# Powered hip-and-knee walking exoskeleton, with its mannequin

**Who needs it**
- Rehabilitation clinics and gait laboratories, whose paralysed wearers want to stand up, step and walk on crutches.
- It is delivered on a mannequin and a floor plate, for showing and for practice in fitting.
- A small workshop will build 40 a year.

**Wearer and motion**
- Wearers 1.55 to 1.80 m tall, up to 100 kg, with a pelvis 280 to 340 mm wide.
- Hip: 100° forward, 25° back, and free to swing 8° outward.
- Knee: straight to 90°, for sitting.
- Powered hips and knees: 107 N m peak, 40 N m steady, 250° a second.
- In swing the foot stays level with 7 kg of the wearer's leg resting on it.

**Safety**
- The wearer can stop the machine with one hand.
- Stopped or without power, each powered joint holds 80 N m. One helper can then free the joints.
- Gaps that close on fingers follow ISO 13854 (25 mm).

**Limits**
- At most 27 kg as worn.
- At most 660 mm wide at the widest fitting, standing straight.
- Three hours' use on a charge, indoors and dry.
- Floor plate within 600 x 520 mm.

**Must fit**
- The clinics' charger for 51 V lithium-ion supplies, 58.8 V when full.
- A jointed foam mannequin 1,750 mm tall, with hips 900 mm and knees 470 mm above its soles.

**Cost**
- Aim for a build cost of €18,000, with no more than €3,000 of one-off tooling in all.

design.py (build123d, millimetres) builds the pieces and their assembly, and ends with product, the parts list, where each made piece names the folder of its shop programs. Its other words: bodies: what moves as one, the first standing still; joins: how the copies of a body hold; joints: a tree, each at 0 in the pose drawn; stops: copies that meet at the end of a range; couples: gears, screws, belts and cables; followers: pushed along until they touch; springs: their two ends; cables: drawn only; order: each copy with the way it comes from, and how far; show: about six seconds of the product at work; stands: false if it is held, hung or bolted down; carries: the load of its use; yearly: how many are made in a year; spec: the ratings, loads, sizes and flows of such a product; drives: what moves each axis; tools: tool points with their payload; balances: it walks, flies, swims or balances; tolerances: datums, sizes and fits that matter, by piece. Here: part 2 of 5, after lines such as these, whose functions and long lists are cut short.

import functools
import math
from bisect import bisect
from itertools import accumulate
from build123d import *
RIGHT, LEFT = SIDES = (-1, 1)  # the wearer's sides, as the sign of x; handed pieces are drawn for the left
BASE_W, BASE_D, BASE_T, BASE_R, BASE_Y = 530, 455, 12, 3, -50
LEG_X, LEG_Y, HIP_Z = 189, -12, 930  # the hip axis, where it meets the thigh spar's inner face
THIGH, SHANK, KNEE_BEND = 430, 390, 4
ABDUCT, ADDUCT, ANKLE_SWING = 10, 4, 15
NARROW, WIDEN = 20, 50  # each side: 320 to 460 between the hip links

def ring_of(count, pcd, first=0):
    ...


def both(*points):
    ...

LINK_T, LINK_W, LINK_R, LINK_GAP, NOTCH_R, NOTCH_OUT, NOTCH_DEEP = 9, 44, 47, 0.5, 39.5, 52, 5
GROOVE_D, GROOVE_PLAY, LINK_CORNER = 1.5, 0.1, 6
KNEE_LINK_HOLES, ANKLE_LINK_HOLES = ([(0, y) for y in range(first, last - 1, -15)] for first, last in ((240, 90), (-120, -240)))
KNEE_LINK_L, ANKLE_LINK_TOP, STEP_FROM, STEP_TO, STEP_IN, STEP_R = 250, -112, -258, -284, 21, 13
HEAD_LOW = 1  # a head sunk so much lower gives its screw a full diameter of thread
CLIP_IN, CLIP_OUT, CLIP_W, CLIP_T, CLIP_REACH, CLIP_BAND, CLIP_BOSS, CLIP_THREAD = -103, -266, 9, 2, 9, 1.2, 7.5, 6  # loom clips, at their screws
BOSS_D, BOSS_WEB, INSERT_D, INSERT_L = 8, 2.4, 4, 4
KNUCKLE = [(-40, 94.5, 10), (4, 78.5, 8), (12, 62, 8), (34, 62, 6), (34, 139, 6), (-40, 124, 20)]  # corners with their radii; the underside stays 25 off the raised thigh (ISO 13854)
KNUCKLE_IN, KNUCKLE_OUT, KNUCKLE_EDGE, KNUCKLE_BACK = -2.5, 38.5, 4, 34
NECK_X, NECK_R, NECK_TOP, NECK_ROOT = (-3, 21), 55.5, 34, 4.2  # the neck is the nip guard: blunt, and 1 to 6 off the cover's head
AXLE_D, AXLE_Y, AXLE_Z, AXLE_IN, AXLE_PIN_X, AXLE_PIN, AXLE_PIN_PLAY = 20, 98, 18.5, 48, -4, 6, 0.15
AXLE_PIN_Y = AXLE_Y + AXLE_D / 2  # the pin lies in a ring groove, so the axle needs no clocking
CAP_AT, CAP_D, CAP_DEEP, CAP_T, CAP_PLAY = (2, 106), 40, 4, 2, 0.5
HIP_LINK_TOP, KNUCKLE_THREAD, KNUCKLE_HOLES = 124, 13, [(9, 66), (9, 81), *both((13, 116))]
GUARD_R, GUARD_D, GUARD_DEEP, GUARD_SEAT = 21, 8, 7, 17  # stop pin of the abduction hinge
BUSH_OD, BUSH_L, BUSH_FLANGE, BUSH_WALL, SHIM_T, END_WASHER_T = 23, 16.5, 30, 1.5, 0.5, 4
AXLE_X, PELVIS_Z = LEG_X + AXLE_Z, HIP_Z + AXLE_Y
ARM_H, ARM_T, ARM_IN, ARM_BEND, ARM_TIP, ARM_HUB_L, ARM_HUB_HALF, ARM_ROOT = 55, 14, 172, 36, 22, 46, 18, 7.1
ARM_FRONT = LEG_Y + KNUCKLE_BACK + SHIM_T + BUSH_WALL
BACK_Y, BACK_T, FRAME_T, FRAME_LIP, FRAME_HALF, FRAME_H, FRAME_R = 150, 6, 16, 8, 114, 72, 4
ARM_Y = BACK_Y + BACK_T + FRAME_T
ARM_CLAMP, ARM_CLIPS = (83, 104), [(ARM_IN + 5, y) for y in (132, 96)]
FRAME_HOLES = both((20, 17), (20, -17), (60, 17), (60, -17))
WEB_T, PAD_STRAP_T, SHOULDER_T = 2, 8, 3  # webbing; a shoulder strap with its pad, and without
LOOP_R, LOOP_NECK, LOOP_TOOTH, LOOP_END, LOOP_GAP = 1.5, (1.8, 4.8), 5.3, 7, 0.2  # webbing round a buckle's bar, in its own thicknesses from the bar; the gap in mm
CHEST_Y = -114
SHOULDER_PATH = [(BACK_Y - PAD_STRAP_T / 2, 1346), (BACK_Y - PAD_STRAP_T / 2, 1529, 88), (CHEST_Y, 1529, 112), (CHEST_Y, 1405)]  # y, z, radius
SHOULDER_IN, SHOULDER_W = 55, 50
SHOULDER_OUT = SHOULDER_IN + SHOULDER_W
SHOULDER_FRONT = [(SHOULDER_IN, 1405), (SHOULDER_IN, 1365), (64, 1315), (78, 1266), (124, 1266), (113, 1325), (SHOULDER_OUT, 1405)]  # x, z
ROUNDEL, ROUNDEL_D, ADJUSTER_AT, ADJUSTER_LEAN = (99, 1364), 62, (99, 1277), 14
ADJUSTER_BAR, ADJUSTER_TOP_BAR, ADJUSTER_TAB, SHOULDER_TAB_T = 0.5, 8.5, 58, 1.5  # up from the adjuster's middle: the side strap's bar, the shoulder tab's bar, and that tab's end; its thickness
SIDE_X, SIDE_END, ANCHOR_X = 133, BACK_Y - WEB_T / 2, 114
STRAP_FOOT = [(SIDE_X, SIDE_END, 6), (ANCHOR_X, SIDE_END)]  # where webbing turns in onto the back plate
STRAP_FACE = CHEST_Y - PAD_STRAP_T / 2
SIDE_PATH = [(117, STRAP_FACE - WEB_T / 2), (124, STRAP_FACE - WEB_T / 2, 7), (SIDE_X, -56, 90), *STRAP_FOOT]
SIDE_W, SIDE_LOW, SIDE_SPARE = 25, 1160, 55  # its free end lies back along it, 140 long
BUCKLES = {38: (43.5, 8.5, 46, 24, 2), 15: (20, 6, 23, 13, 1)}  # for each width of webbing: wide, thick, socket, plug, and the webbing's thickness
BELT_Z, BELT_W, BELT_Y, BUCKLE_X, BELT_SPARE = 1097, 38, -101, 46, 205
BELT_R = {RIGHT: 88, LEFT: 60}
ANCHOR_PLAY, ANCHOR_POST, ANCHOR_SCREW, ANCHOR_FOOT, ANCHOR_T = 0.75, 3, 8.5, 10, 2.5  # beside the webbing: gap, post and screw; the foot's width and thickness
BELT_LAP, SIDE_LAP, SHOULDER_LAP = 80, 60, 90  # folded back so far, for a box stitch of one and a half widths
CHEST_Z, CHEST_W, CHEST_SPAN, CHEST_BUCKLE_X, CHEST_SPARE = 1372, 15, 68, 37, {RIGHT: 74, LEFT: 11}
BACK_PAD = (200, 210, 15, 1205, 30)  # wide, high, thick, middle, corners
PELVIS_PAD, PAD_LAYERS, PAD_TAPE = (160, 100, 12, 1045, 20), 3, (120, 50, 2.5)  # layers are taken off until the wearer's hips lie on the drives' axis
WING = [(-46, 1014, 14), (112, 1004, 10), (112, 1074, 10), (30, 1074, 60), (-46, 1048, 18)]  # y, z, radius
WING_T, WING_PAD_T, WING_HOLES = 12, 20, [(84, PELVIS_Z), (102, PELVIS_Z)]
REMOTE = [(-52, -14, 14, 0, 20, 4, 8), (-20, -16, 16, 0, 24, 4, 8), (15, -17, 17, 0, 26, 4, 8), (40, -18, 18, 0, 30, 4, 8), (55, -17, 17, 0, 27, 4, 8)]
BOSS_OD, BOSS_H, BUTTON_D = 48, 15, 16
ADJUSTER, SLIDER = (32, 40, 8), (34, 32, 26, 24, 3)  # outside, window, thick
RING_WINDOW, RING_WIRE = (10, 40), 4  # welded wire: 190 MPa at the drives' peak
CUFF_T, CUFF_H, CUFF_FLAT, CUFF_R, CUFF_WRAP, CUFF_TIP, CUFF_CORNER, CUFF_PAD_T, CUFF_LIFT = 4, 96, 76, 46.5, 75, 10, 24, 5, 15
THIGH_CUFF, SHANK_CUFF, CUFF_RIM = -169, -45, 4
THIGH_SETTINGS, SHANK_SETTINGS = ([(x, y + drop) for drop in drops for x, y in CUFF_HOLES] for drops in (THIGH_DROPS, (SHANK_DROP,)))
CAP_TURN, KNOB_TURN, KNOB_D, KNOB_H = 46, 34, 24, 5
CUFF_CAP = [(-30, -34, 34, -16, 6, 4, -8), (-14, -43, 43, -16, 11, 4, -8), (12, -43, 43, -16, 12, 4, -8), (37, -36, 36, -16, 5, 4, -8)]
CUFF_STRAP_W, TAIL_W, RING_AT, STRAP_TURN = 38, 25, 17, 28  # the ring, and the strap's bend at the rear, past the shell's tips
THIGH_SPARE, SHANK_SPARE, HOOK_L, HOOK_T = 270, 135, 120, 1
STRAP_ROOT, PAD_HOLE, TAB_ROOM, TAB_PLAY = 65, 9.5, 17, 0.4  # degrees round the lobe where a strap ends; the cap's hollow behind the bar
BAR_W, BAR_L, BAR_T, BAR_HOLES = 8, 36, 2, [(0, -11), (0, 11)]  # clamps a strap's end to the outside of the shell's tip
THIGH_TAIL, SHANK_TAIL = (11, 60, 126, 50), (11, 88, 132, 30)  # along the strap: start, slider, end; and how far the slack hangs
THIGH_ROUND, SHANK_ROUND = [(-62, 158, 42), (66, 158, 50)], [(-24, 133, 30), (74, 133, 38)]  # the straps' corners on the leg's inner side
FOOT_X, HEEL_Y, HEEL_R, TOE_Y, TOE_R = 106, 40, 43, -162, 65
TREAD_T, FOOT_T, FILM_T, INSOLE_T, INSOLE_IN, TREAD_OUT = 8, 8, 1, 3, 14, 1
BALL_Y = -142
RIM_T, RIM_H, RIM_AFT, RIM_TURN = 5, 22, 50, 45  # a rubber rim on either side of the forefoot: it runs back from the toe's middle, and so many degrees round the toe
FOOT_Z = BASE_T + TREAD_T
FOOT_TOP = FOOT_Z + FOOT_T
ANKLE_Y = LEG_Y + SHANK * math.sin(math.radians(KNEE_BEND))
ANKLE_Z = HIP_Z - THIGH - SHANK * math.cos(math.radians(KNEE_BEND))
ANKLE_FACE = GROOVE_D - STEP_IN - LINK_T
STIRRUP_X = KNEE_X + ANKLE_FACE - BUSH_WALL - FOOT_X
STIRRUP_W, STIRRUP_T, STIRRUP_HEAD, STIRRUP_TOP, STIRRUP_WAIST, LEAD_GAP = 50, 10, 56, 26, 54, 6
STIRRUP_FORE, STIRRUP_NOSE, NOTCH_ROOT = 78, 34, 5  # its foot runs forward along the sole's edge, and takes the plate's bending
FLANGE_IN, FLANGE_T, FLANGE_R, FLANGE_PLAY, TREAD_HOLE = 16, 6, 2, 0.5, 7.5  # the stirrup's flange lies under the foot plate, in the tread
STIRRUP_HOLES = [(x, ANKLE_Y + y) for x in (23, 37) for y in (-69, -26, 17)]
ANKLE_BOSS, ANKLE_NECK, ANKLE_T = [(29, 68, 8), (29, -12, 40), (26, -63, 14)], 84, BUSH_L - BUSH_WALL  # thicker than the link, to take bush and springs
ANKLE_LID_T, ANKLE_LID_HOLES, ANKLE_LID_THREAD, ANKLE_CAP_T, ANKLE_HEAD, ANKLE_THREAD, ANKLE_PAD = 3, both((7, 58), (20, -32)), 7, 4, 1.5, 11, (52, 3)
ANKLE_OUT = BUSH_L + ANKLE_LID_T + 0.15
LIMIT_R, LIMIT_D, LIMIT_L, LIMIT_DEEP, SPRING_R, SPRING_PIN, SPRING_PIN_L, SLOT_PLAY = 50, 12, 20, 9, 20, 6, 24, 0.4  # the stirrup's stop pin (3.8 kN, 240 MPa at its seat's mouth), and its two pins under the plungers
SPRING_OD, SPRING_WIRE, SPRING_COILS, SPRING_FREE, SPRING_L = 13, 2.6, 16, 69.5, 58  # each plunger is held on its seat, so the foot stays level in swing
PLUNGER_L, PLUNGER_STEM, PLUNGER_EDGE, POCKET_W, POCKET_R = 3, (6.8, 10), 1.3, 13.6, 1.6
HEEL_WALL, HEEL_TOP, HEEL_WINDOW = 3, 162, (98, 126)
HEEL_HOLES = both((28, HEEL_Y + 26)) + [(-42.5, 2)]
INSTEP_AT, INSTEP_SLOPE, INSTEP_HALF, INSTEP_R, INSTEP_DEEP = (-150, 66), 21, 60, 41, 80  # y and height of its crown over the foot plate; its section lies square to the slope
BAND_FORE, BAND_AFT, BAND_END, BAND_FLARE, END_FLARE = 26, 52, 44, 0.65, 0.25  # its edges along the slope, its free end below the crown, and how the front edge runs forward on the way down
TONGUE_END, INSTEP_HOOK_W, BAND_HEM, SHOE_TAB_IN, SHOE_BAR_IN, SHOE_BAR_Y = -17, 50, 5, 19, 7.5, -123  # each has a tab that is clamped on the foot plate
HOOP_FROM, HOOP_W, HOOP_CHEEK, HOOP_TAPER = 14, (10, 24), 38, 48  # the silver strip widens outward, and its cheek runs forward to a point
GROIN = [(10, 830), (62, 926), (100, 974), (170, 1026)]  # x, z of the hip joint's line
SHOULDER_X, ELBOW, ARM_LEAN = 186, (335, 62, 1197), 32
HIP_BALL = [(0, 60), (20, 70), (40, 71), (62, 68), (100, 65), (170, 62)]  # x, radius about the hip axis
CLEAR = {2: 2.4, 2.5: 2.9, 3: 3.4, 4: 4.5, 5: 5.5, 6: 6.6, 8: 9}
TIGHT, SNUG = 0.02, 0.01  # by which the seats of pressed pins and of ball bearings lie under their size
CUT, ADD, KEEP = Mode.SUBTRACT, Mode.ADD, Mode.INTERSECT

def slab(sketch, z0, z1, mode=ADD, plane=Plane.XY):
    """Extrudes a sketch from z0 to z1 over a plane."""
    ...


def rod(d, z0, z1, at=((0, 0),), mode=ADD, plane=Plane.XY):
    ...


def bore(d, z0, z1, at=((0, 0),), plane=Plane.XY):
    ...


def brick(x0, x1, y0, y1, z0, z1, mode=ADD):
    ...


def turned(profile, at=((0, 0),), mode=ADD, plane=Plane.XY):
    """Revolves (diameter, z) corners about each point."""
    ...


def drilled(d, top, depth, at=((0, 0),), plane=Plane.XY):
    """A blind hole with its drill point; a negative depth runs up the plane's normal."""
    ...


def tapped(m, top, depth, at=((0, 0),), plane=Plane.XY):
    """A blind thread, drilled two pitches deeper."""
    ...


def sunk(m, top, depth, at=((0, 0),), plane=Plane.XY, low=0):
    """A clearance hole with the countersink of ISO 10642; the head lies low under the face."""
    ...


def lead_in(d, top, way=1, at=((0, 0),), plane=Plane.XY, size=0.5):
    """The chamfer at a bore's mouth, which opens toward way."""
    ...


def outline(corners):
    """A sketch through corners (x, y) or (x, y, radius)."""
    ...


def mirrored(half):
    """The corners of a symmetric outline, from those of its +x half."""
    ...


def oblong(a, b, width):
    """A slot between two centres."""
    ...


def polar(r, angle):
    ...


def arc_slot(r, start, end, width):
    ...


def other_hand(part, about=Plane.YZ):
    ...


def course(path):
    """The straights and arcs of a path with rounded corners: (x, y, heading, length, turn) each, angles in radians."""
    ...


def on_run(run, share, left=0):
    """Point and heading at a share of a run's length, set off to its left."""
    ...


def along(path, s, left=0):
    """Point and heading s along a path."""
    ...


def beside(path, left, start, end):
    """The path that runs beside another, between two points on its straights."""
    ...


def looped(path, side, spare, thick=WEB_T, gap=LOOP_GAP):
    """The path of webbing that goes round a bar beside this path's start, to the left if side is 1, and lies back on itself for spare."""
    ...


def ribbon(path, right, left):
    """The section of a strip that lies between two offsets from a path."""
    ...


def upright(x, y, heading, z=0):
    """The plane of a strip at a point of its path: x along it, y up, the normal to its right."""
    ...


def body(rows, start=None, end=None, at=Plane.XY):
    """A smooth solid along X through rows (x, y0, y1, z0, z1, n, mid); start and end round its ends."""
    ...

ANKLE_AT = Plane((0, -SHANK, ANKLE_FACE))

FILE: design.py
def ankle_side():
    """The ankle link from the front, in y and z: it steps in toward the heel, and thickens round the pivot."""
    end = ANKLE_BOSS[-1][1] - SHANK
    path = [(ANKLE_LINK_TOP, GROOVE_D - LINK_T / 2), (STEP_FROM, GROOVE_D - LINK_T / 2, STEP_R), (STEP_TO, ANKLE_FACE + LINK_T / 2, STEP_R), (end, ANKLE_FACE + LINK_T / 2)]
    with BuildSketch() as side:
        add(ribbon(path, -LINK_T / 2, LINK_T / 2))
        with Locations((-SHANK, ANKLE_FACE)):
            add(outline([(ANKLE_BOSS[-1][1], 0), (ANKLE_NECK + 5, 0), (ANKLE_NECK + 5, LINK_T), (ANKLE_NECK, LINK_T, STEP_R), (ANKLE_BOSS[0][1], ANKLE_T), (ANKLE_BOSS[-1][1], ANKLE_T)]))
    return side.sketch


def ankle_plan():
    return outline(mirrored([(LINK_W / 2, ANKLE_LINK_TOP + SHANK, LINK_CORNER), (LINK_W / 2, ANKLE_NECK, STEP_R), *ANKLE_BOSS]))


def ankle_slot(r, middle, pin):
    return arc_slot(r, middle - ANKLE_SWING, middle + ANKLE_SWING, pin + SLOT_PLAY)


def spring_pockets():
    """Their upper corners are relieved, so that the springs sit flat."""
    long, relief = PLUNGER_L + SPRING_L, polar(POCKET_R, 45)[0]
    with BuildSketch() as pockets, Locations(*both((SPRING_R, (SPRING_PIN + long) / 2))):
        RectangleRounded(POCKET_W, long, POCKET_R)
        with Locations(*both((POCKET_W / 2 - relief, long / 2 - relief))):
            Circle(POCKET_R)
    return pockets.sketch


def make_ankle_link():
    with BuildPart() as part:
        slab(ankle_side(), -ANKLE_BOSS[0][0] - 1, ANKLE_BOSS[0][0] + 1, plane=Plane.YZ)
        slab(ankle_plan(), -1, 50, KEEP, ANKLE_AT)
        bore(BUSH_OD, 0, ANKLE_T, plane=ANKLE_AT)
        lead_in(BUSH_OD, 0, -1, plane=ANKLE_AT)
        slab(ankle_slot(LIMIT_R, -90, LIMIT_D), 0, LIMIT_DEEP, CUT, ANKLE_AT)
        for middle in (0, 180):
            slab(ankle_slot(SPRING_R, middle, SPRING_PIN), 0, ANKLE_T, CUT, ANKLE_AT)
        slab(spring_pockets(), ANKLE_T - POCKET_W, ANKLE_T, CUT, ANKLE_AT)
        tapped(3, ANKLE_T, ANKLE_LID_THREAD, ANKLE_LID_HOLES, ANKLE_AT)
        sunk(6, GROOVE_D - LINK_T, -LINK_T, ANKLE_LINK_HOLES)
    return part.part


def ankle_lid_outline():
    with BuildSketch() as lid:
        add(outline(mirrored(ANKLE_BOSS)))
        Circle(AXLE_D / 2 + 0.5, mode=CUT)
    return lid.sketch


def make_ankle_lid():
    """It closes the springs' pockets, and is the thrust face for the pin's cap."""
    with BuildPart() as lid:
        slab(ankle_lid_outline(), 0, ANKLE_LID_T)
        sunk(3, ANKLE_LID_T, ANKLE_LID_T, ANKLE_LID_HOLES)
    return lid.part


def ankle_pin_profile():
    """Pressed into the stirrup below z = 0 until its conical head lies flush, and running in the bush above."""
    return [(AXLE_D + 2 * ANKLE_HEAD, -STIRRUP_T), (AXLE_D + 0.03, ANKLE_HEAD - STIRRUP_T), (AXLE_D + 0.03, -0.5), (AXLE_D - 0.04, 0), (AXLE_D - 0.04, ANKLE_OUT - 0.8), (AXLE_D - 1.6, ANKLE_OUT)]


def make_ankle_pin():
    with BuildPart() as pin:
        turned([(0, -STIRRUP_T), *ankle_pin_profile(), (0, ANKLE_OUT)])
        tapped(5, ANKLE_OUT, ANKLE_THREAD)
    return pin.part


ANKLE_CAP_RIM = [(BUSH_FLANGE - 8, ANKLE_CAP_T), (BUSH_FLANGE, ANKLE_CAP_T - 1.5), (BUSH_FLANGE, 0)]


def make_ankle_cap():
    with BuildPart() as cap:
        turned([(0, ANKLE_CAP_T), *ANKLE_CAP_RIM, (0, 0)])
        sunk(5, ANKLE_CAP_T, ANKLE_CAP_T)
    return cap.part


def plunger_profile():
    stem, top = PLUNGER_STEM[0], PLUNGER_L + PLUNGER_STEM[1]
    return [(SPRING_OD - 2 * PLUNGER_EDGE, 0), (SPRING_OD, PLUNGER_EDGE), (SPRING_OD, PLUNGER_L), (stem + 0.8, PLUNGER_L), (stem, PLUNGER_L + 0.6), (stem, top - 1), (stem - 2, top)]


def make_ankle_plunger():
    with BuildPart() as plunger:
        turned([(0, 0), *plunger_profile(), (0, PLUNGER_L + PLUNGER_STEM[1])])
    return plunger.part


def make_ankle_spring():
    return tube(SPRING_OD - 2 * SPRING_WIRE, SPRING_OD, 0, SPRING_L)


def make_ankle_pad():
    with BuildPart() as pad:
        rod(ANKLE_PAD[0], 0, ANKLE_PAD[1])
    return pad.part


# ================================================================ hip and pelvis
KNUCKLE_REAR = Plane((KNUCKLE_BACK, AXLE_Y, AXLE_Z), x_dir=(0, 1, 0), z_dir=(1, 0, 0))


def guard_slot():
    return arc_slot(GUARD_R, 180 - ADDUCT, 180 + ABDUCT, GUARD_D + 0.2)


def neck_outline():
    """The knuckle's section through its neck."""
    with BuildSketch() as neck:
        add(outline([(NECK_X[0], 40), (NECK_X[1], 40), (NECK_X[1], AXLE_Y), (NECK_X[0], AXLE_Y)]))
        Circle(NECK_R, mode=CUT)
        add(outline(KNUCKLE))
        fillet([v for v in neck.vertices() if round(v.X, 3) in NECK_X and NECK_R + 1 < math.hypot(v.X, v.Y) < AXLE_Y], NECK_ROOT)
    return neck.sketch


def knuckle_seat():
    return outline(mirrored([((LINK_W + GROOVE_PLAY) / 2, NECK_R - 15), ((LINK_W + GROOVE_PLAY) / 2, 150)]))


def make_hip_housing_left():
    with BuildPart() as knuckle:
        slab(outline(KNUCKLE), KNUCKLE_IN, KNUCKLE_OUT)
        fillet(knuckle.faces().sort_by(Axis.Z)[-1].edges(), KNUCKLE_EDGE)
        slab(neck_outline(), KNUCKLE_IN, NECK_TOP)
        slab(knuckle_seat(), KNUCKLE_IN, -LINK_GAP, CUT)
        tapped(6, -LINK_GAP, -KNUCKLE_THREAD, KNUCKLE_HOLES)
        bore(CAP_D, KNUCKLE_OUT - CAP_DEEP, KNUCKLE_OUT, [CAP_AT])
        bore(AXLE_D - 0.5, -AXLE_IN, 0, plane=KNUCKLE_REAR)  # the axle stops on this flat floor
        bore(AXLE_D, 0.5 - AXLE_IN, 0, plane=KNUCKLE_REAR)  # reamed
        lead_in(AXLE_D, 0, plane=KNUCKLE_REAR)
        slab(guard_slot(), -GUARD_DEEP, 0, CUT, KNUCKLE_REAR)
        bore(AXLE_PIN - TIGHT, KNUCKLE_IN, KNUCKLE_OUT, [(AXLE_PIN_X, AXLE_PIN_Y)])
    return knuckle.part


def make_hip_housing_right():
    return other_hand(make_hip_housing_left())


def make_hip_cap():
    with BuildPart() as cap:
        rod(CAP_D - CAP_PLAY, 0, CAP_T)
    return cap.part


AXLE_OUT, AXLE_THREAD = 2 * (SHIM_T + BUSH_WALL) + ARM_HUB_L + 0.1, 18
AXLE_WAIST, AXLE_GROOVE = AXLE_D - AXLE_PIN - 2 * AXLE_PIN_PLAY, [AXLE_PIN_X - KNUCKLE_BACK + side * (AXLE_PIN / 2 + AXLE_PIN_PLAY) for side in SIDES]


def axle_profile():
    """Pressed into the knuckle below z = 0, running in the bushes above."""
    return [(AXLE_D - 1.5, -AXLE_IN), (AXLE_D + 0.03, 1.5 - AXLE_IN), (AXLE_D + 0.03, -1), (AXLE_D - 0.04, -0.5), (AXLE_D - 0.04, AXLE_OUT - 0.8), (AXLE_D - 1.6, AXLE_OUT)]


def make_axle():
    with BuildPart() as axle:
        turned([(0, -AXLE_IN), *axle_profile(), (0, AXLE_OUT)])
        tapped(8, AXLE_OUT, AXLE_THREAD)
        add(tube(AXLE_WAIST, AXLE_D + 1, *AXLE_GROOVE), mode=CUT)
    return axle.part


WASHER_RIM = [(BUSH_FLANGE - 2, END_WASHER_T), (BUSH_FLANGE, END_WASHER_T - 1), (BUSH_FLANGE, 0)]


def make_end_washer():
    with BuildPart() as washer:
        turned([(CLEAR[8], END_WASHER_T), *WASHER_RIM, (CLEAR[8], 0)])
    return washer.part


# The arm's own frame: the product's x and y for the left side, z from the axle's height; turned over, it is the right one.
ARM_FACE = Plane((AXLE_X, ARM_FRONT, 0), x_dir=(1, 0, 0), z_dir=(0, -1, 0))
ARM_SLOT = (ARM_CLAMP[0] - WIDEN + 0.5, 0), (ARM_CLAMP[1] + NARROW - 0.5, 0)
ARM_INNER = Plane((ARM_IN, 0, 0), x_dir=(0, 1, 0), z_dir=(1, 0, 0))
ARM_WING_HOLES = [(y, z - PELVIS_Z) for y, z in WING_HOLES]
GUARD_HOLES = [(0, GUARD_R), (0, -GUARD_R)]


def arm_plan():
    out, hub = ARM_IN + ARM_T, ARM_FRONT + ARM_HUB_L
    return outline([(ARM_IN, ARM_FRONT, 2), (AXLE_X + ARM_HUB_HALF, ARM_FRONT, 2), (AXLE_X + ARM_HUB_HALF, hub, 2), (out, hub, ARM_ROOT), (out, ARM_Y + ARM_T, ARM_BEND + ARM_T),
                    (ARM_TIP, ARM_Y + ARM_T, 2), (ARM_TIP, ARM_Y, 2), (ARM_IN, ARM_Y, ARM_BEND)])


def make_hip_arm():
    with BuildPart() as arm:
        slab(arm_plan(), -ARM_H / 2, ARM_H / 2)
        bore(BUSH_OD, -ARM_HUB_L, 0, plane=ARM_FACE)
        lead_in(BUSH_OD, 0, plane=ARM_FACE)
        drilled(GUARD_D - TIGHT, 0, GUARD_SEAT, GUARD_HOLES, ARM_FACE)
        slab(oblong(*ARM_SLOT, CLEAR[8]), -ARM_Y - ARM_T, -ARM_Y, CUT, Plane.XZ)
        bore(5, 0, ARM_T, ARM_WING_HOLES, ARM_INNER)
        for side in SIDES:
            tapped(3, side * ARM_H / 2, side * CLIP_THREAD, ARM_CLIPS)
    return arm.part


def make_pelvis_frame():
    """Own frame: z = 0 on the back plate; the two arms slide in its channel."""
    with BuildPart() as frame:
        with BuildSketch():
            RectangleRounded(2 * FRAME_HALF, FRAME_H, FRAME_R)
        extrude(amount=FRAME_T + FRAME_LIP)
        brick(-FRAME_HALF, FRAME_HALF, -(ARM_H + GROOVE_PLAY) / 2, (ARM_H + GROOVE_PLAY) / 2, FRAME_T, FRAME_T + FRAME_LIP, CUT)
        bore(8, 0, FRAME_T, both(*((x, 0) for x in ARM_CLAMP)))
        bore(5, 0, FRAME_T, FRAME_HOLES)
    return frame.part


# ================================================================ cuffs
CUFF_KNEE = CUFF_FLAT / 2 + CUFF_R * math.tan(math.radians(CUFF_WRAP / 2))  # where the flat and the tip's line cross


def past_tip(past, inward=0):
    """A point on the line of the cuff's rear tip."""
    along, across = polar(CUFF_KNEE - CUFF_FLAT / 2 + CUFF_TIP + past, CUFF_WRAP), polar(inward, CUFF_WRAP + 90)
    return CUFF_KNEE + along[0] + across[0], CUFF_T / 2 + along[1] + across[1]


def cuff_path(past=0):
    x, y = past_tip(past)
    return [(-x, y), (-CUFF_KNEE, CUFF_T / 2, CUFF_R), (CUFF_KNEE, CUFF_T / 2, CUFF_R), (x, y)]


def on_lobe(turn, out=0):
    """The plane that touches the front lobe: x toward the tip, the normal outward."""
    r, a = CUFF_R + CUFF_T / 2 + out, math.radians(turn)
    return Plane((-CUFF_FLAT / 2 - r * math.sin(a), CUFF_R + CUFF_T / 2 - r * math.cos(a), 0), x_dir=(-math.cos(a), math.sin(a), 0), z_dir=(-math.sin(a), -math.cos(a), 0))


def on_tip(inward):
    """The plane on the front tip's straight: x toward the tip, the normal outward."""
    (x, y), (u, v) = past_tip(-CUFF_TIP / 2, inward), polar(1, CUFF_WRAP)
    return Plane((-x, y, 0), x_dir=(-u, v, 0), z_dir=(-v, -u, 0))


def both_lobes(plane):
    """Either lobe can be the front one, so that left and right share the shell."""
    return [Plane(turn * plane.location) for turn in (Rot(), Rot(0, 180, 0))]


KNOB_PLANES, BAR_PLANES = both_lobes(on_lobe(KNOB_TURN)), both_lobes(on_tip(-CUFF_T / 2))


def cuff_strip(right, left, past, high):
    """A rolled strip with round corners."""
    runs = course(cuff_path(past))
    with BuildPart() as strip:
        slab(ribbon(cuff_path(past), right, left), -high / 2, high / 2)
        for run, share, way in ((runs[0], 0, 1), (runs[-1], 1, -1)):
            plane = upright(*on_run(run, share, (right + left) / 2))
            with BuildSketch(mode=Mode.PRIVATE) as corners:
                with Locations((way * (CUFF_CORNER - 2) / 2, 0)):
                    Rectangle(CUFF_CORNER + 2, high + 4)
                with Locations((way * 50, 0)):
                    RectangleRounded(100, high, CUFF_CORNER, mode=CUT)
            slab(corners.sketch, -12, 12, CUT, plane)
    return strip.part


def cuff_shell(settings):
    with BuildPart() as shell:
        add(cuff_strip(-CUFF_T / 2, CUFF_T / 2, 0, CUFF_H))
        sunk(4, -CUFF_T, -CUFF_T, settings, Plane.XZ)
        for knob, bar in zip(KNOB_PLANES, BAR_PLANES):
            bore(4, -CUFF_T - 1, 1, plane=knob)
            bore(3, -CUFF_T - 1, 1, BAR_HOLES, bar)
    return shell.part

def make_thigh_cuff_shell():
    return cuff_shell(THIGH_SETTINGS)


def make_shank_cuff_shell():
    return cuff_shell(SHANK_SETTINGS)


def make_cuff_pad():
    """It lines the whole of either shell; a key reaches the sunk screws through it."""
    with BuildPart() as pad:
        add(cuff_strip(CUFF_T / 2, CUFF_T / 2 + CUFF_PAD_T, CUFF_RIM, CUFF_H + 2 * CUFF_RIM))
        bore(PAD_HOLE, -CUFF_T - CUFF_PAD_T, 0, THIGH_SETTINGS + SHANK_SETTINGS, Plane.XZ)
    return pad.part


def make_strap_bar():
    with BuildPart() as bar:
        with BuildSketch():
            RectangleRounded(BAR_W, BAR_L, 2)
        extrude(amount=BAR_T)
        sunk(3, BAR_T, BAR_T, BAR_HOLES)
    return bar.part


KNOB_SEAT, TAB_T = 8.5, 2 * WEB_T + LOOP_GAP  # the knob's seat, and the doubled tab, over the shell


def make_cuff_cap():
    with BuildPart() as cap:
        add(body(CUFF_CAP, (9, "flat"), (9, "flat"), on_lobe(CAP_TURN)))
        slab(ribbon(cuff_path(30), -CUFF_T / 2, CUFF_R - 5), -CUFF_H, CUFF_H, CUT)
        brick(-100, 0, -30, LINK_T + LINK_GAP - CUFF_LIFT + 1, -CUFF_H, CUFF_H, CUT)  # the knee link passes here
        bore(KNOB_D + 1, KNOB_SEAT, 30, plane=on_lobe(KNOB_TURN))
        bore(CLEAR[4], -2, KNOB_SEAT, plane=on_lobe(KNOB_TURN))
        for half, high in ((TAB_ROOM, TAB_T), (BAR_W / 2 + TAB_PLAY, TAB_T + BAR_T)):  # it hides the strap's tab and its bar
            slab(outline(mirrored([(half, side * (CUFF_STRAP_W / 2 + TAB_PLAY)) for side in SIDES])), -CUFF_T, high + TAB_PLAY, CUT, BAR_PLANES[0])
    return cap.part


KNOB_STEM, KNOB_RELIEF = KNOB_SEAT + CUFF_T, 2
KNOB_THREAD, KNOB_CROWN = [(3, -KNOB_STEM), (4, 0.5 - KNOB_STEM)], [(10, KNOB_H), (12, KNOB_H - 1), (KNOB_D - 3, KNOB_H - 1), (KNOB_D, KNOB_H - 2.5)]


def make_cuff_knob():
    with BuildPart() as knob:
        turned([(0, -KNOB_STEM), *KNOB_THREAD, (4, -KNOB_RELIEF), (3, -KNOB_RELIEF), (3, 0), (KNOB_D, 0), *KNOB_CROWN[::-1], (0, KNOB_H)])
    return knob.part


STRAP_IN = -(CUFF_T + WEB_T) / 2  # the webbing lies on the shell's outside


def strap_root():
    """Where webbing runs in along the rear lobe to its end."""
    r, half = CUFF_R - STRAP_IN, (CUFF_WRAP - STRAP_ROOT) / 2
    x, y = past_tip(-CUFF_TIP - r * math.tan(math.radians(half)), STRAP_IN)
    u, v = polar(r * math.tan(math.radians(half)) + 1, STRAP_ROOT)
    return [(x, y, r), (x - u, y - v)]


def to_front(corners):
    return [(-c[0], *c[1:]) for c in corners]


RING_IN, RING_HALF = STRAP_IN - LOOP_R * WEB_T, (RING_WINDOW[0] + RING_WIRE) / 2


def cuff_strap_path(corners):
    """From the ring's far bar at the front, round the leg, to the rear lobe."""
    (x, y), (u, v, _) = *to_front([past_tip(RING_AT + RING_HALF, RING_IN)]), corners[0]
    off = polar(LOOP_R * WEB_T, math.degrees(math.atan2(v - y, u - x) - math.acos(LOOP_R * WEB_T / math.dist((x, y), (u, v)))))
    return [(x + off[0], y + off[1]), *corners, (*past_tip(STRAP_TURN, STRAP_IN), 12), *strap_root()]


def closed_strap_path(corners, spare):
    return looped(cuff_strap_path(corners), 1, spare, gap=HOOK_T)


TAB_LEG = to_front([past_tip(RING_AT - RING_HALF, STRAP_IN), *strap_root()])
TAB_PATH = looped(TAB_LEG, -1, sum(run[3] for run in course(TAB_LEG)))  # both its legs lie under the strap bar


def webbing(path, width, thick=WEB_T):
    with BuildPart() as strap:
        slab(ribbon(path, -thick / 2, thick / 2), -width / 2, width / 2)
    return strap.part


def barred(path, plane):
    """Webbing with the holes for its strap bar."""
    with BuildPart() as strap:
        add(webbing(path, CUFF_STRAP_W))
        bore(CLEAR[3], -1, 2 * WEB_T + 1, BAR_HOLES, plane)
    return strap.part


def make_strap_tab():
    return barred(TAB_PATH, BAR_PLANES[0])


def make_thigh_strap():
    return barred(closed_strap_path(THIGH_ROUND, THIGH_SPARE), BAR_PLANES[1])


def make_shank_strap():
    return barred(closed_strap_path(SHANK_ROUND, SHANK_SPARE), BAR_PLANES[1])


def make_hook_tape(corners, spare):
    return webbing(beside(cuff_strap_path(corners), (WEB_T + HOOK_T) / 2, spare - HOOK_L, spare), CUFF_STRAP_W, HOOK_T)


def draped(path, left, start, end, edges):
    """Webbing beside a path, from start to end along it; edges(s) gives the heights of its two edges."""
    knots = [start, *(s for s in accumulate(run[3] for run in course(path)) if start + 1 < s < end - 1), end]
    with BuildPart() as strap:
        for a, b in zip(knots, knots[1:]):
            sections, count = [], min(max(round((b - a) / 3), 12), 40)
            for s in (a + (b - a) * k / count for k in range(count + 1)):
                p, q = (along(path, s, left + side * WEB_T / 2)[:2] for side in SIDES)
                low, high = edges(s)
                sections.append(Face(Wire.make_polygon([(*p, low), (*q, low), (*q, high), (*p, high)])))
            loft(sections)
    return strap.part


def tail_edges(tail):
    """The tail hangs in a V with the slider at its lowest point."""
    start, low, end, drop = tail

    def edges(s):
        middle = drop * (math.hypot((s - low) / (low - start if s < low else end - low), 0.2) - 1.02) / 0.82
        return middle - TAIL_W / 2, middle + TAIL_W / 2
    return edges


TAIL_OUT = 2 * WEB_T + HOOK_T  # the loop by which the strap is pulled: its inner end is sewn on, and its hook-backed outer end is laid on the pile wherever it falls


def make_thigh_tail_left():
    return draped(cuff_strap_path(THIGH_ROUND), TAIL_OUT, THIGH_TAIL[0], THIGH_TAIL[2], tail_edges(THIGH_TAIL))


def make_thigh_tail_right():
    return other_hand(make_thigh_tail_left(), Plane.XY)


def make_shank_tail_left():
    return draped(cuff_strap_path(SHANK_ROUND), TAIL_OUT, SHANK_TAIL[0], SHANK_TAIL[2], tail_edges(SHANK_TAIL))


def make_shank_tail_right():
    return other_hand(make_shank_tail_left(), Plane.XY)


def make_strap_ring():
    with BuildSketch() as middle:
        RectangleRounded(RING_WINDOW[0] + RING_WIRE, RING_WINDOW[1] + RING_WIRE, RING_WIRE / 2 + 1)
    line = middle.sketch.wire()
    with BuildPart() as ring:
        with BuildSketch(Plane(line @ 0, z_dir=line % 0)):
            Circle(RING_WIRE / 2)
        sweep(path=line)
    return ring.part


def make_strap_slider():
    with BuildPart() as slider:
        with BuildSketch():
            RectangleRounded(*SLIDER[:2], 4)
            RectangleRounded(*SLIDER[2:4], 1.5, mode=CUT)
        extrude(amount=SLIDER[4])
    return slider.part


def ladder_lock(bar, way, strap, thick):
    """Webbing comes in under a tooth from way along x, goes round the bar, and leaves between itself and the tooth."""
    half = strap / 2 + 0.5
    brick(bar - way * 3 * thick, bar + way * LOOP_TOOTH * thick, -half, half, 0, 20, CUT)
    brick(bar, bar + way * 40, -half, half, 0, 2 * thick + LOOP_GAP, CUT)
    rod((2 * LOOP_R - 1) * thick, -half - 1, half + 1, [(bar, (LOOP_R + 0.5) * thick)], plane=Plane.XZ)


def make_adjuster():
    """Own frame: x up the strap."""
    wide, long, thick = ADJUSTER
    with BuildPart() as lock:
        with BuildSketch():
            RectangleRounded(long, wide, 4)
        extrude(amount=thick)
        fillet(lock.faces().sort_by(Axis.Z)[-1].edges(), 1)
        ladder_lock(ADJUSTER_BAR, -1, SIDE_W, WEB_T)
        ladder_lock(ADJUSTER_TOP_BAR, 1, SIDE_W, SHOULDER_TAB_T)
    return lock.part


SHOULDER_TAB = looped([(x, SHOULDER_TAB_T / 2) for x in (ADJUSTER_TOP_BAR, ADJUSTER_TAB)], 1, ADJUSTER_TAB - ADJUSTER_TOP_BAR, SHOULDER_TAB_T)


def make_shoulder_tab():
    """It goes round the adjuster's upper bar, and both its legs are box-stitched to the shoulder strap."""
    return webbing(SHOULDER_TAB, SIDE_W, SHOULDER_TAB_T)


# ================================================================ harness
def shoulder_front():
    with BuildSketch() as front:
        add(outline(SHOULDER_FRONT))
        with Locations(ROUNDEL):
            Circle(ROUNDEL_D / 2)
        with Locations(ROUNDEL):
            Circle(3, mode=CUT)  # for the stop button's lead
    return front.sketch


SHOULDER_SPLIT = SHOULDER_T - PAD_STRAP_T / 2
SHOULDER_L = sum(run[3] for run in course(SHOULDER_PATH))
SHOULDER_RUN = looped(beside(SHOULDER_PATH, SHOULDER_SPLIT - SHOULDER_T / 2, 0, SHOULDER_L), 1, SHOULDER_LAP, SHOULDER_T)
PAD_RUN = beside(SHOULDER_PATH, SHOULDER_T / 2, SHOULDER_LAP + 1, SHOULDER_L)


def shoulder_layer(path, thick):
    with BuildPart() as layer:
        slab(ribbon(path, -thick / 2, thick / 2), SHOULDER_IN, SHOULDER_OUT, plane=Plane.YZ)
        slab(shoulder_front(), -path[-1][0] - thick / 2, -path[-1][0] + thick / 2, plane=Plane.XZ)
    return layer.part


def anchored(path, side, lap):
    """The path of webbing that ends in an eye round its anchor."""
    return looped(path[::-1], -side, lap)[::-1]


def anchor_screws(strap):
    return [(0, side * (strap / 2 + ANCHOR_SCREW)) for side in SIDES]


def make_anchor(strap, thick):
    """A footman loop on z = 0; the webbing leaves along x."""
    half, high = strap / 2 + ANCHOR_PLAY, (LOOP_R + 0.5) * thick
    with BuildPart() as anchor:
        slab(oblong(*anchor_screws(strap), ANCHOR_FOOT), 0, ANCHOR_T)
        brick(-thick, 2 * thick, -half - ANCHOR_POST, half + ANCHOR_POST, 0, high)
        brick(-ANCHOR_FOOT, ANCHOR_FOOT, -half, half, 0, high, CUT)
        slab(oblong((0, high), (thick, high), 2 * thick), -half - ANCHOR_POST, half + ANCHOR_POST, plane=Plane.XZ)
        bore(CLEAR[4], 0, ANCHOR_T, anchor_screws(strap))
    return anchor.part


def make_shoulder_strap_left():
    return shoulder_layer(SHOULDER_RUN, SHOULDER_T)


def make_shoulder_strap_right():
    return other_hand(make_shoulder_strap_left())


def make_shoulder_pad_left():
    return shoulder_layer(PAD_RUN, PAD_STRAP_T - SHOULDER_T)


def make_shoulder_pad_right():
    return other_hand(make_shoulder_pad_left())


ADJUSTER_PLANE = Plane((ADJUSTER_AT[0], STRAP_FACE, ADJUSTER_AT[1]), x_dir=(-polar(1, ADJUSTER_LEAN)[1], 0, polar(1, ADJUSTER_LEAN)[0]), z_dir=(0, -1, 0))
ADJUSTER_LOOP = looped([(ADJUSTER_BAR, WEB_T / 2), (-ADJUSTER[1] / 2, WEB_T / 2)], -1, ADJUSTER_BAR + ADJUSTER[1] / 2)
SIDE_TOP = ADJUSTER_PLANE.from_local_coords((-ADJUSTER[1] / 2, 0, 0))
SIDE_R = (SIDE_TOP.Z - SIDE_LOW) / (1 - polar(1, ADJUSTER_LEAN)[1])  # the side strap sweeps down from the adjuster in one arc, and levels out
SIDE_CENTRE = SIDE_TOP.X + polar(SIDE_R, ADJUSTER_LEAN)[0], SIDE_LOW + SIDE_R
SIDE_RUN = anchored(SIDE_PATH, LEFT, SIDE_LAP)
SIDE_L = sum(run[3] for run in course(SIDE_RUN))


def side_edges(s):
    """Heights of the side strap's edges, s along its path."""
    rest = max(SIDE_CENTRE[0] - SIDE_PATH[0][0] - s, 0)
    return [SIDE_CENTRE[1] - math.sqrt((SIDE_R - side * SIDE_W / 2) ** 2 - rest ** 2) for side in SIDES]


def side_front():
    """The side strap's flat part, in x and z, between the adjuster and its path."""
    with BuildSketch() as front:
        with Locations(SIDE_CENTRE):
            add(outline([(0, 0), polar(2 * SIDE_R, 180 + ADJUSTER_LEAN), (0, -2 * SIDE_R)]))
            Circle(SIDE_R + SIDE_W / 2, mode=KEEP)
            Circle(SIDE_R - SIDE_W / 2, mode=CUT)
        Rectangle(2 * SIDE_PATH[0][0], 2 * SIDE_CENTRE[1], mode=KEEP)
    return front.sketch


@functools.cache
def make_side_strap_left():
    with BuildPart() as strap:
        slab(ribbon(ADJUSTER_LOOP, -WEB_T / 2, WEB_T / 2), -SIDE_W / 2, SIDE_W / 2, plane=Plane(ADJUSTER_PLANE.location * Plane.XZ.location))
        for out, end in ((0, SIDE_L), (WEB_T + LOOP_GAP, SIDE_SPARE)):
            slab(side_front(), out - STRAP_FACE, out + WEB_T - STRAP_FACE, plane=Plane.XZ)
            add(draped(SIDE_RUN, -out, 0, end, side_edges))
    return strap.part


def make_side_strap_right():
    return other_hand(make_side_strap_left())


def buckle_bar(strap, side):
    """Where the bar of a buckle's socket (right) or plug (left) lies."""
    _, _, socket, plug, thick = BUCKLES[strap]
    return side * ((socket if side == RIGHT else plug) - LOOP_END * thick)


def belt_path(side):
    """Both halves are drawn through the buckle: girths up to 1300."""
    path = [(BUCKLE_X + buckle_bar(BELT_W, side), BELT_Y), (side * SIDE_X, BELT_Y, BELT_R[side]), *((side * c[0], *c[1:]) for c in STRAP_FOOT)]
    return looped(anchored(path, side, BELT_LAP), -side, BELT_SPARE)


def make_belt_right():
    return webbing(belt_path(RIGHT), BELT_W)


def make_belt_left():
    return webbing(belt_path(LEFT), BELT_W)


CHEST_T = BUCKLES[CHEST_W][-1]
CHEST_BACK = CHEST_Y + PAD_STRAP_T / 2 + CHEST_T


def chest_path(side):
    """The right strap is drawn through the buckle; the left one is sewn round its bar."""
    y = CHEST_BACK - CHEST_T / 2
    return looped([(CHEST_BUCKLE_X + buckle_bar(CHEST_W, side), y), (side * CHEST_SPAN, y)], -side, CHEST_SPARE[side], CHEST_T)


def make_chest_strap_right():
    return webbing(chest_path(RIGHT), CHEST_W, CHEST_T)


def make_chest_strap_left():
    return webbing(chest_path(LEFT), CHEST_W, CHEST_T)


def make_buckle_socket(strap):
    wide, thick, long, _, web = BUCKLES[strap]
    with BuildPart() as socket:
        with BuildSketch():
            with Locations((-long / 2, 0)):
                RectangleRounded(long, wide, 0.1 * wide)
        extrude(amount=thick)
        fillet(socket.faces().sort_by(Axis.Z)[-1].edges(), 0.15 * thick)
        bore(0.52 * wide, 0, thick, [(-0.3 * long, side * 0.62 * wide) for side in SIDES])  # finger bays
        brick(-0.52 * long, 0, -0.38 * wide, 0.38 * wide, 1.3, thick - 1.5, CUT)
        ladder_lock(buckle_bar(strap, RIGHT), RIGHT, strap, web)
    return socket.part


def make_buckle_plug(strap):
    wide, thick, deep, long, web = BUCKLES[strap]
    with BuildPart() as plug:
        with BuildSketch():
            with Locations((long / 2, 0)):
                RectangleRounded(long, wide, 0.1 * wide)
        extrude(amount=thick)
        fillet(plug.faces().sort_by(Axis.Z)[-1].edges(), 0.15 * thick)
        for side in SIDES:
            brick(-0.48 * deep, 1, side * 0.28 * wide, side * 0.37 * wide, 1.5, thick - 1.7)
        ladder_lock(buckle_bar(strap, LEFT), LEFT, strap, web)
    return plug.part


def make_hip_wing_left():
    """Own frame: x and y are the product's y and z; it stands on the hip arm's inner face."""
    with BuildPart() as wing:
        slab(outline(WING), -WING_T, 0)
        fillet(wing.faces().sort_by(Axis.Z)[-1].edges(), 5)
        sunk(5, -WING_T, -WING_T, WING_HOLES)
    return wing.part


def make_hip_wing_right():
    return other_hand(make_hip_wing_left(), Plane.XY)


def wing_pad_outline():
    with BuildSketch() as pad:
        add(outline(WING))
        offset(amount=-2)
    return pad.sketch


def make_hip_pad():
    with BuildPart() as pad:
        slab(wing_pad_outline(), 0, WING_PAD_T)
    return pad.part


def rounded_pad(wide, high, thick, corner):
    with BuildPart() as pad:
        with BuildSketch():
            RectangleRounded(wide, high, corner)
        extrude(amount=thick)
    return pad.part


def make_back_pad():
    return rounded_pad(*BACK_PAD[:3], BACK_PAD[4])


def make_pelvis_pad():
    return rounded_pad(*PELVIS_PAD[:3], PELVIS_PAD[4])


# The remote's own frame: x up the strap, z out from the holster's back.
REMOTE_SEAM, REMOTE_ROOM, HOLSTER_T = 17, (-40, 44, 10.5, 3), 2.5
REMOTE_POSTS, REMOTE_POST_D, REMOTE_SEAT, REMOTE_CELL = [(-4.2, 0), (39.5, 0)], 6.4, 4.5, (-23.7, 32, 20, 5)
GRIP_AT, GRIP_D, REMOTE_EYE = (25, 92.5), 160, (14, 18, 10, 0.8)  # the finger scoops that waist it above the holster; the sunk oval in its top: height, long, wide, deep
MAGNET_D, MAGNET_T, MAGNET_AT, USB_X, USB_Z, USB_WINDOW = 10, 2, (-24, 0), 20, 5.8, (13, 7.5)  # a pair of magnets keeps it in its holster; it charges through its side
KEY_PLANE, KEY_FILM = Plane(Location((18, 0, 24), (0, -6, 0))), (30, 14, 0.4)  # touch keys under the face


@functools.cache
def remote_body():
    high, long, wide, deep = REMOTE_EYE
    with BuildPart() as remote:
        add(body(REMOTE, (6, "flat"), (6, "flat")))
        bore(GRIP_D, -1, 40, [(GRIP_AT[0], side * GRIP_AT[1]) for side in SIDES])
        slab(oblong(*both(((long - wide) / 2, high)), wide), REMOTE[-1][0] - deep, 60, CUT, Plane.YZ)
    return remote.part


def make_remote_case():
    with BuildPart() as case:
        add(remote_body())
        brick(-60, 60, -30, 30, REMOTE_SEAM, 40, CUT)
        brick(REMOTE_ROOM[0], REMOTE_ROOM[1], -REMOTE_ROOM[2], REMOTE_ROOM[2], REMOTE_ROOM[3], REMOTE_SEAM, CUT)
        rod(REMOTE_POST_D, REMOTE_ROOM[3], REMOTE_SEAT, REMOTE_POSTS)
        turned([(0, -2), (4.6, -2), (4.6, 2), (2.5, 2), (2.5, REMOTE_SEAT), (0, REMOTE_SEAT)], REMOTE_POSTS, CUT)
        bore(MAGNET_D + 0.2, -1, MAGNET_T, [MAGNET_AT])
        brick(USB_X - USB_WINDOW[0] / 2, USB_X + USB_WINDOW[0] / 2, -30, -REMOTE_ROOM[2], USB_Z - USB_WINDOW[1] / 2, USB_Z + USB_WINDOW[1] / 2, CUT)
    return case.part


def key_outline(margin=0):
    with BuildSketch() as keys:
        RectangleRounded(KEY_FILM[0] + 2 * margin, KEY_FILM[1] + 2 * margin, 2)
    return keys.sketch


def make_key_film():
    with BuildPart() as film:
        slab(key_outline(), -KEY_FILM[2], 0)
    return film.part


def make_remote_face():
    with BuildPart() as face:
        add(remote_body())
        brick(-60, 60, -30, 30, -5, REMOTE_SEAM, CUT)
        brick(REMOTE_ROOM[0] + 0.2, REMOTE_ROOM[1] - 0.2, 0.2 - REMOTE_ROOM[2], REMOTE_ROOM[2] - 0.2, REMOTE_SEAM - 2, REMOTE_SEAM)  # spigot
        brick(REMOTE_ROOM[0] + 2, REMOTE_ROOM[1] - 2, 2 - REMOTE_ROOM[2], REMOTE_ROOM[2] - 2, REMOTE_SEAM - 2, REMOTE_SEAM + 1.5, CUT)
        slab(key_outline(1), -9, 0, CUT, KEY_PLANE)
        rod(REMOTE_POST_D, REMOTE_SEAT, REMOTE_SEAM + 2, REMOTE_POSTS)
        bore(1.7, REMOTE_SEAT, REMOTE_SEAT + 9, REMOTE_POSTS)
        brick(REMOTE_CELL[0] - 12, REMOTE_CELL[0] + 12, -1, 1, REMOTE_ROOM[3] + REMOTE_CELL[3] + 0.3, REMOTE_SEAM + 2)  # keeps the cell down
    return face.part


def make_holster():
    with BuildPart() as holster:
        slab(outline([(-61, -18, 10), (8, -20.5, 3), (8, 20.5, 3), (-61, 18, 10)]), -HOLSTER_T, 15)
        fillet(holster.faces().sort_by(Axis.Z)[-1].edges(), 1.5)
        slab(outline([(-52.3, -14.9, 3), (10, -17.5), (10, 17.5), (-52.3, 14.9, 3)]), 0, 16, CUT)
        bore(MAGNET_D + 0.2, -HOLSTER_T, 0, [MAGNET_AT])
    return holster.part


def make_button_boss():
    with BuildPart() as boss:
        rod(BOSS_OD, 0, BOSS_H)
        fillet(boss.edges().sort_by(Axis.Z)[-1], 9)
        turned([(0, 0), (BOSS_OD - 5, 0), (BOSS_OD - 5, 6), (BOSS_OD - 18, BOSS_H - 2), (0, BOSS_H - 2)], mode=CUT)
        bore(BUTTON_D + 0.2, 0, BOSS_H)
    return boss.part


def make_stop_switch():
    with BuildPart() as switch:
        rod(BUTTON_D + 2, 0, 1)
        rod(BUTTON_D, -10, 0)
        turned([(0, -3), (BUTTON_D - 1, -3), (BUTTON_D - 1, -1), (BUTTON_D - 2, -1), (BUTTON_D - 2, 1), (0, 1)], mode=CUT)
    return switch.part


def make_stop_button():
    with BuildPart() as button:
        rod(BUTTON_D - 2, -3, 3)
        fillet(button.edges().sort_by(Axis.Z)[-1], 1.5)
        rod(BUTTON_D - 1, -3, -1)
    return button.part


# ================================================================ feet
def sole_outline(inset=0):
    lean = math.degrees(math.asin((TOE_R - HEEL_R) / (HEEL_Y - TOE_Y)))
    (hx, hy), (tx, ty) = polar(HEEL_R - inset, lean), polar(TOE_R - inset, lean)
    with BuildSketch() as sole:
        with BuildLine():
            ThreePointArc((hx, HEEL_Y + hy), (0, HEEL_Y + HEEL_R - inset), (-hx, HEEL_Y + hy))
            Line((-hx, HEEL_Y + hy), (-tx, TOE_Y + ty))
            ThreePointArc((-tx, TOE_Y + ty), (0, TOE_Y - TOE_R + inset), (tx, TOE_Y + ty))
            Line((tx, TOE_Y + ty), (hx, HEEL_Y + hy))
        make_face()
    return sole.sketch


def beside_stirrup(inner, root=1):
    """What a sole leaves free for the stirrup, from x = inner outward."""
    fore, aft = ANKLE_Y - STIRRUP_FORE - root, ANKLE_Y + STIRRUP_W / 2 + FLANGE_PLAY
    return outline([(inner, fore, root), (80, fore), (80, aft), (inner, aft)])


def tread_outline():
    with BuildSketch() as tread:
        add(sole_outline(-TREAD_OUT))
        add(beside_stirrup(FLANGE_IN - FLANGE_PLAY), mode=CUT)
        with Locations(*HEEL_HOLES):
            Circle(TREAD_HOLE / 2, mode=CUT)
    return tread.sketch


def make_tread():
    """Turned over, it is the right one."""
    with BuildPart() as tread:
        slab(tread_outline(), 0, TREAD_T)
    return tread.part


def insole_outline():
    """It is notched for the tabs of band and tongue, whose bars lie flush with it."""
    with BuildSketch() as insole:
        add(sole_outline(INSOLE_IN))
        with Locations(*both((TONGUE_HALF, SHOE_BAR_Y))):
            RectangleRounded(2 * SHOE_TAB_IN + 2, BAR_L + 2, 1, mode=CUT)
    return insole.sketch


def make_insole():
    with BuildPart() as insole:
        slab(insole_outline(), 0, INSOLE_T)
    return insole.part


def make_sensor_film():
    """Four force sensors, two at the heel and two at the ball"""
    with BuildPart() as film:
        slab(insole_outline(), 0, FILM_T)
    return film.part


def toe_outline():
    with BuildSketch() as toe:
        add(sole_outline())
        add(outline(mirrored([(80, BALL_Y), (80, TOE_Y - 80)])), mode=KEEP)
    return toe.sketch


def make_toe():
    with BuildPart() as toe:
        slab(toe_outline(), 0, FOOT_T)
    return toe.part


def rim_path():
    """About the middle of the toe's round; it ends in a short straight."""
    r = TOE_R + RIM_T / 2
    reach = r * math.tan(math.radians(RIM_TURN / 2))
    x, y = polar(reach + RIM_T, -90 - RIM_TURN)
    return [(r, RIM_AFT), (r, -reach, r), (r + x, y - reach)]


def make_sole_rim():
    return webbing(rim_path(), RIM_H, RIM_T)


STIRRUP_IN, FLANGE_Z = STIRRUP_X - STIRRUP_T, FOOT_Z - FLANGE_T
SPRING_PINS, LIMIT_PIN = ring_of(2, 2 * SPRING_R, KNEE_BEND), polar(LIMIT_R, KNEE_BEND - 90)
ANKLE_PLANE = Plane((STIRRUP_X, ANKLE_Y, ANKLE_Z), x_dir=(0, 1, 0), z_dir=(1, 0, 0))


def foot_floor():
    with BuildSketch() as floor:
        add(sole_outline())
        add(outline(mirrored([(80, BALL_Y), (80, HEEL_Y + 80)])), mode=KEEP)
        add(beside_stirrup(STIRRUP_IN - FLANGE_R - FLANGE_PLAY, NOTCH_ROOT), mode=CUT)
    return floor.sketch


def make_foot_plate_left():
    with BuildPart() as plate:
        slab(foot_floor(), FOOT_Z, FOOT_TOP)
        bore(5, FOOT_Z, FOOT_TOP, STIRRUP_HOLES)
        bore(3, FOOT_Z, FOOT_TOP, INSTEP_HOLES)
        sunk(3, FOOT_Z, -FOOT_T, HEEL_HOLES)
    return plate.part


def make_foot_plate_right():
    return other_hand(make_foot_plate_left())


def stirrup_outline():
    sole, waist, head = FLANGE_Z - ANKLE_Z, STIRRUP_WAIST - ANKLE_Z, STIRRUP_HEAD / 2
    return outline([(STIRRUP_W / 2, sole), (STIRRUP_W / 2, waist), (head, -10), *mirrored([(head, STIRRUP_TOP, 22)]), (-head, waist, 22), (-STIRRUP_FORE, STIRRUP_NOSE - ANKLE_Z, 6), (-STIRRUP_FORE, sole)])


def make_stirrup_left():
    top = ANKLE_Z + STIRRUP_TOP + 1
    with BuildPart() as stirrup:
        slab(stirrup_outline(), FLANGE_IN - STIRRUP_X, 0, plane=ANKLE_PLANE)
        slab(outline([(0, FOOT_Z), (STIRRUP_IN, FOOT_Z, FLANGE_R), (STIRRUP_IN, top), (0, top)]), -80, 80, CUT, Plane.XZ)
        bore(AXLE_D, -STIRRUP_T, 0, plane=ANKLE_PLANE)
        lead_in(AXLE_D, -STIRRUP_T, -1, plane=ANKLE_PLANE, size=ANKLE_HEAD)
        bore(SPRING_PIN - TIGHT, -STIRRUP_T, 0, SPRING_PINS, ANKLE_PLANE)
        bore(LIMIT_D - TIGHT, -STIRRUP_T, 0, [LIMIT_PIN], ANKLE_PLANE)
        sunk(5, FLANGE_Z, -FLANGE_T, STIRRUP_HOLES, low=HEAD_LOW)
    return stirrup.part


def make_stirrup_right():
    return other_hand(make_stirrup_left())


INSTEP = Plane((0, *INSTEP_AT), x_dir=(1, 0, 0), z_dir=(0, *polar(-1, INSTEP_SLOPE)))  # its normal runs down the instep to the toes
TONGUE_UNDER = WEB_T + HOOK_T
TONGUE_HALF = INSTEP_HALF - TONGUE_UNDER
BAND_PATH = [(-INSTEP_HALF, -INSTEP_DEEP), (-INSTEP_HALF, 0, INSTEP_R), (INSTEP_HALF, 0, INSTEP_R), (INSTEP_HALF, -BAND_END)]
TONGUE_PATH = [(TONGUE_HALF, -INSTEP_DEEP), (TONGUE_HALF, -TONGUE_UNDER, INSTEP_R - TONGUE_UNDER), (TONGUE_END, -TONGUE_UNDER)]
BAND_L = sum(run[3] for run in course(BAND_PATH))
SHOE_BARS = [(SHOE_BAR_IN - INSTEP_HALF, SHOE_BAR_Y), (TONGUE_HALF - SHOE_BAR_IN, SHOE_BAR_Y)]
INSTEP_HOLES = [(x, y + v) for x, y in SHOE_BARS for _, v in BAR_HOLES]


def flap_edges(path):
    """The rear edge stands upright; the front edge flares toward the toes, most on the side that is fast."""
    def edges(s):
        x, y, _ = along(path, s)
        return -BAND_AFT - y * math.tan(math.radians(INSTEP_SLOPE)), BAND_FORE + (path[1][1] - y) * (BAND_FLARE if x * path[0][0] > 0 else END_FLARE)
    return edges


def flap_tab(path):
    """From a flap's hem down and in onto the foot plate, in x and z."""
    x = path[0][0]
    return [(x, BAND_HEM), (x, WEB_T / 2, LOOP_R * WEB_T), (x - math.copysign(SHOE_TAB_IN, x), WEB_T / 2)]


def instep_flap(path):
    with BuildPart() as flap:
        add(INSTEP.location * draped(path, 0, 0, sum(run[3] for run in course(path)), flap_edges(path)))
        brick(-80, 80, -250, 0, -60, BAND_HEM, CUT)
        slab(ribbon(flap_tab(path), -WEB_T / 2, WEB_T / 2), -SHOE_BAR_Y - BAR_L / 2, -SHOE_BAR_Y + BAR_L / 2, plane=Plane.XZ)
        bore(CLEAR[3], 0, WEB_T, INSTEP_HOLES)
    return flap.part


def make_instep_band_left():
    return instep_flap(BAND_PATH)


def make_instep_band_right():
    return other_hand(make_instep_band_left())


def make_instep_tongue_left():
    return instep_flap(TONGUE_PATH)


def make_instep_tongue_right():
    return other_hand(make_instep_tongue_left())


def make_instep_hook_tape():
    under = TONGUE_UNDER / 2
    return webbing([(INSTEP_HALF - under, -BAND_END), (INSTEP_HALF - under, -under, INSTEP_R - under), (TONGUE_END, -under)], INSTEP_HOOK_W, HOOK_T)


def hoop_edges(s):
    x, y, _ = along(BAND_PATH, s)
    rear, down = flap_edges(BAND_PATH)(s)[0], -y / BAND_END * (x > 0)
    return rear + HOOP_TAPER * down ** 2, rear + HOOP_W[0] + (HOOP_W[1] - HOOP_W[0]) * s / BAND_L + HOOP_CHEEK * down

def make_instep_hoop_left():
    """It is sewn on the band, and its point is the tab by which that is peeled open."""
    with BuildPart() as hoop:
        add(INSTEP.location * draped(BAND_PATH, WEB_T, HOOP_FROM, BAND_L, hoop_edges))
    return hoop.part


def make_instep_hoop_right():
    return other_hand(make_instep_hoop_left())


def make_heel_cup_left():
    high = HEEL_TOP - FOOT_TOP
    with BuildPart() as cup:
        slab(sole_outline(), 0, high)
        slab(sole_outline(HEEL_WALL), 0, high, CUT)
        slab(outline([(-8, 0), (-8, 16), (16, 50, 20), (20, high, 14), (100, high), (100, 0)]), -80, 80, KEEP, Plane.YZ)
        brick(0, 80, -20, ANKLE_Y + STIRRUP_W / 2 + LEAD_GAP, 0, high, CUT)  # the stirrup closes the outer side
        slab(oblong((56 + 6, sum(HEEL_WINDOW) / 2 - FOOT_TOP), (110, sum(HEEL_WINDOW) / 2 - FOOT_TOP), HEEL_WINDOW[1] - HEEL_WINDOW[0]), -80, 80, CUT, Plane.YZ)
        rod(BOSS_D + 1, 0, 12, HEEL_HOLES)
        bore(INSERT_D, 0, INSERT_L + 3, HEEL_HOLES)
    return cup.part


def make_heel_cup_right():
    return other_hand(make_heel_cup_left())


def make_base_plate():
    with BuildPart() as plate:
        with BuildSketch():
            RectangleRounded(BASE_W, BASE_D, BASE_R)
        extrude(amount=BASE_T)
    return plate.part


# ================================================================ mannequin
ARM_PLANE = Plane(ELBOW, x_dir=(math.sin(math.radians(ARM_LEAN)), 0, -math.cos(math.radians(ARM_LEAN))), z_dir=(0, 1, 0))


def below_groin():
    return outline([*GROIN, (GROIN[-1][0], 400), (GROIN[0][0], 400)])


HIP_AXIS = Plane((0, LEG_Y, HIP_Z), x_dir=(0, 1, 0), z_dir=(1, 0, 0))


def hip_ball(play=0):
    return [(0, HIP_BALL[0][0]), *((2 * (r + play), x) for x, r in HIP_BALL), (0, HIP_BALL[-1][0])]


def behind_knee(angle):
    """The wedge that lets the knee fold, from level to an angle above or below it."""
    y, z = polar(150, angle)
    return outline([(LEG_Y, HIP_Z - THIGH), (LEG_Y + y, HIP_Z - THIGH + z), (LEG_Y + 150, HIP_Z - THIGH - math.copysign(30, angle)), (LEG_Y, HIP_Z - THIGH - math.copysign(30, angle))])
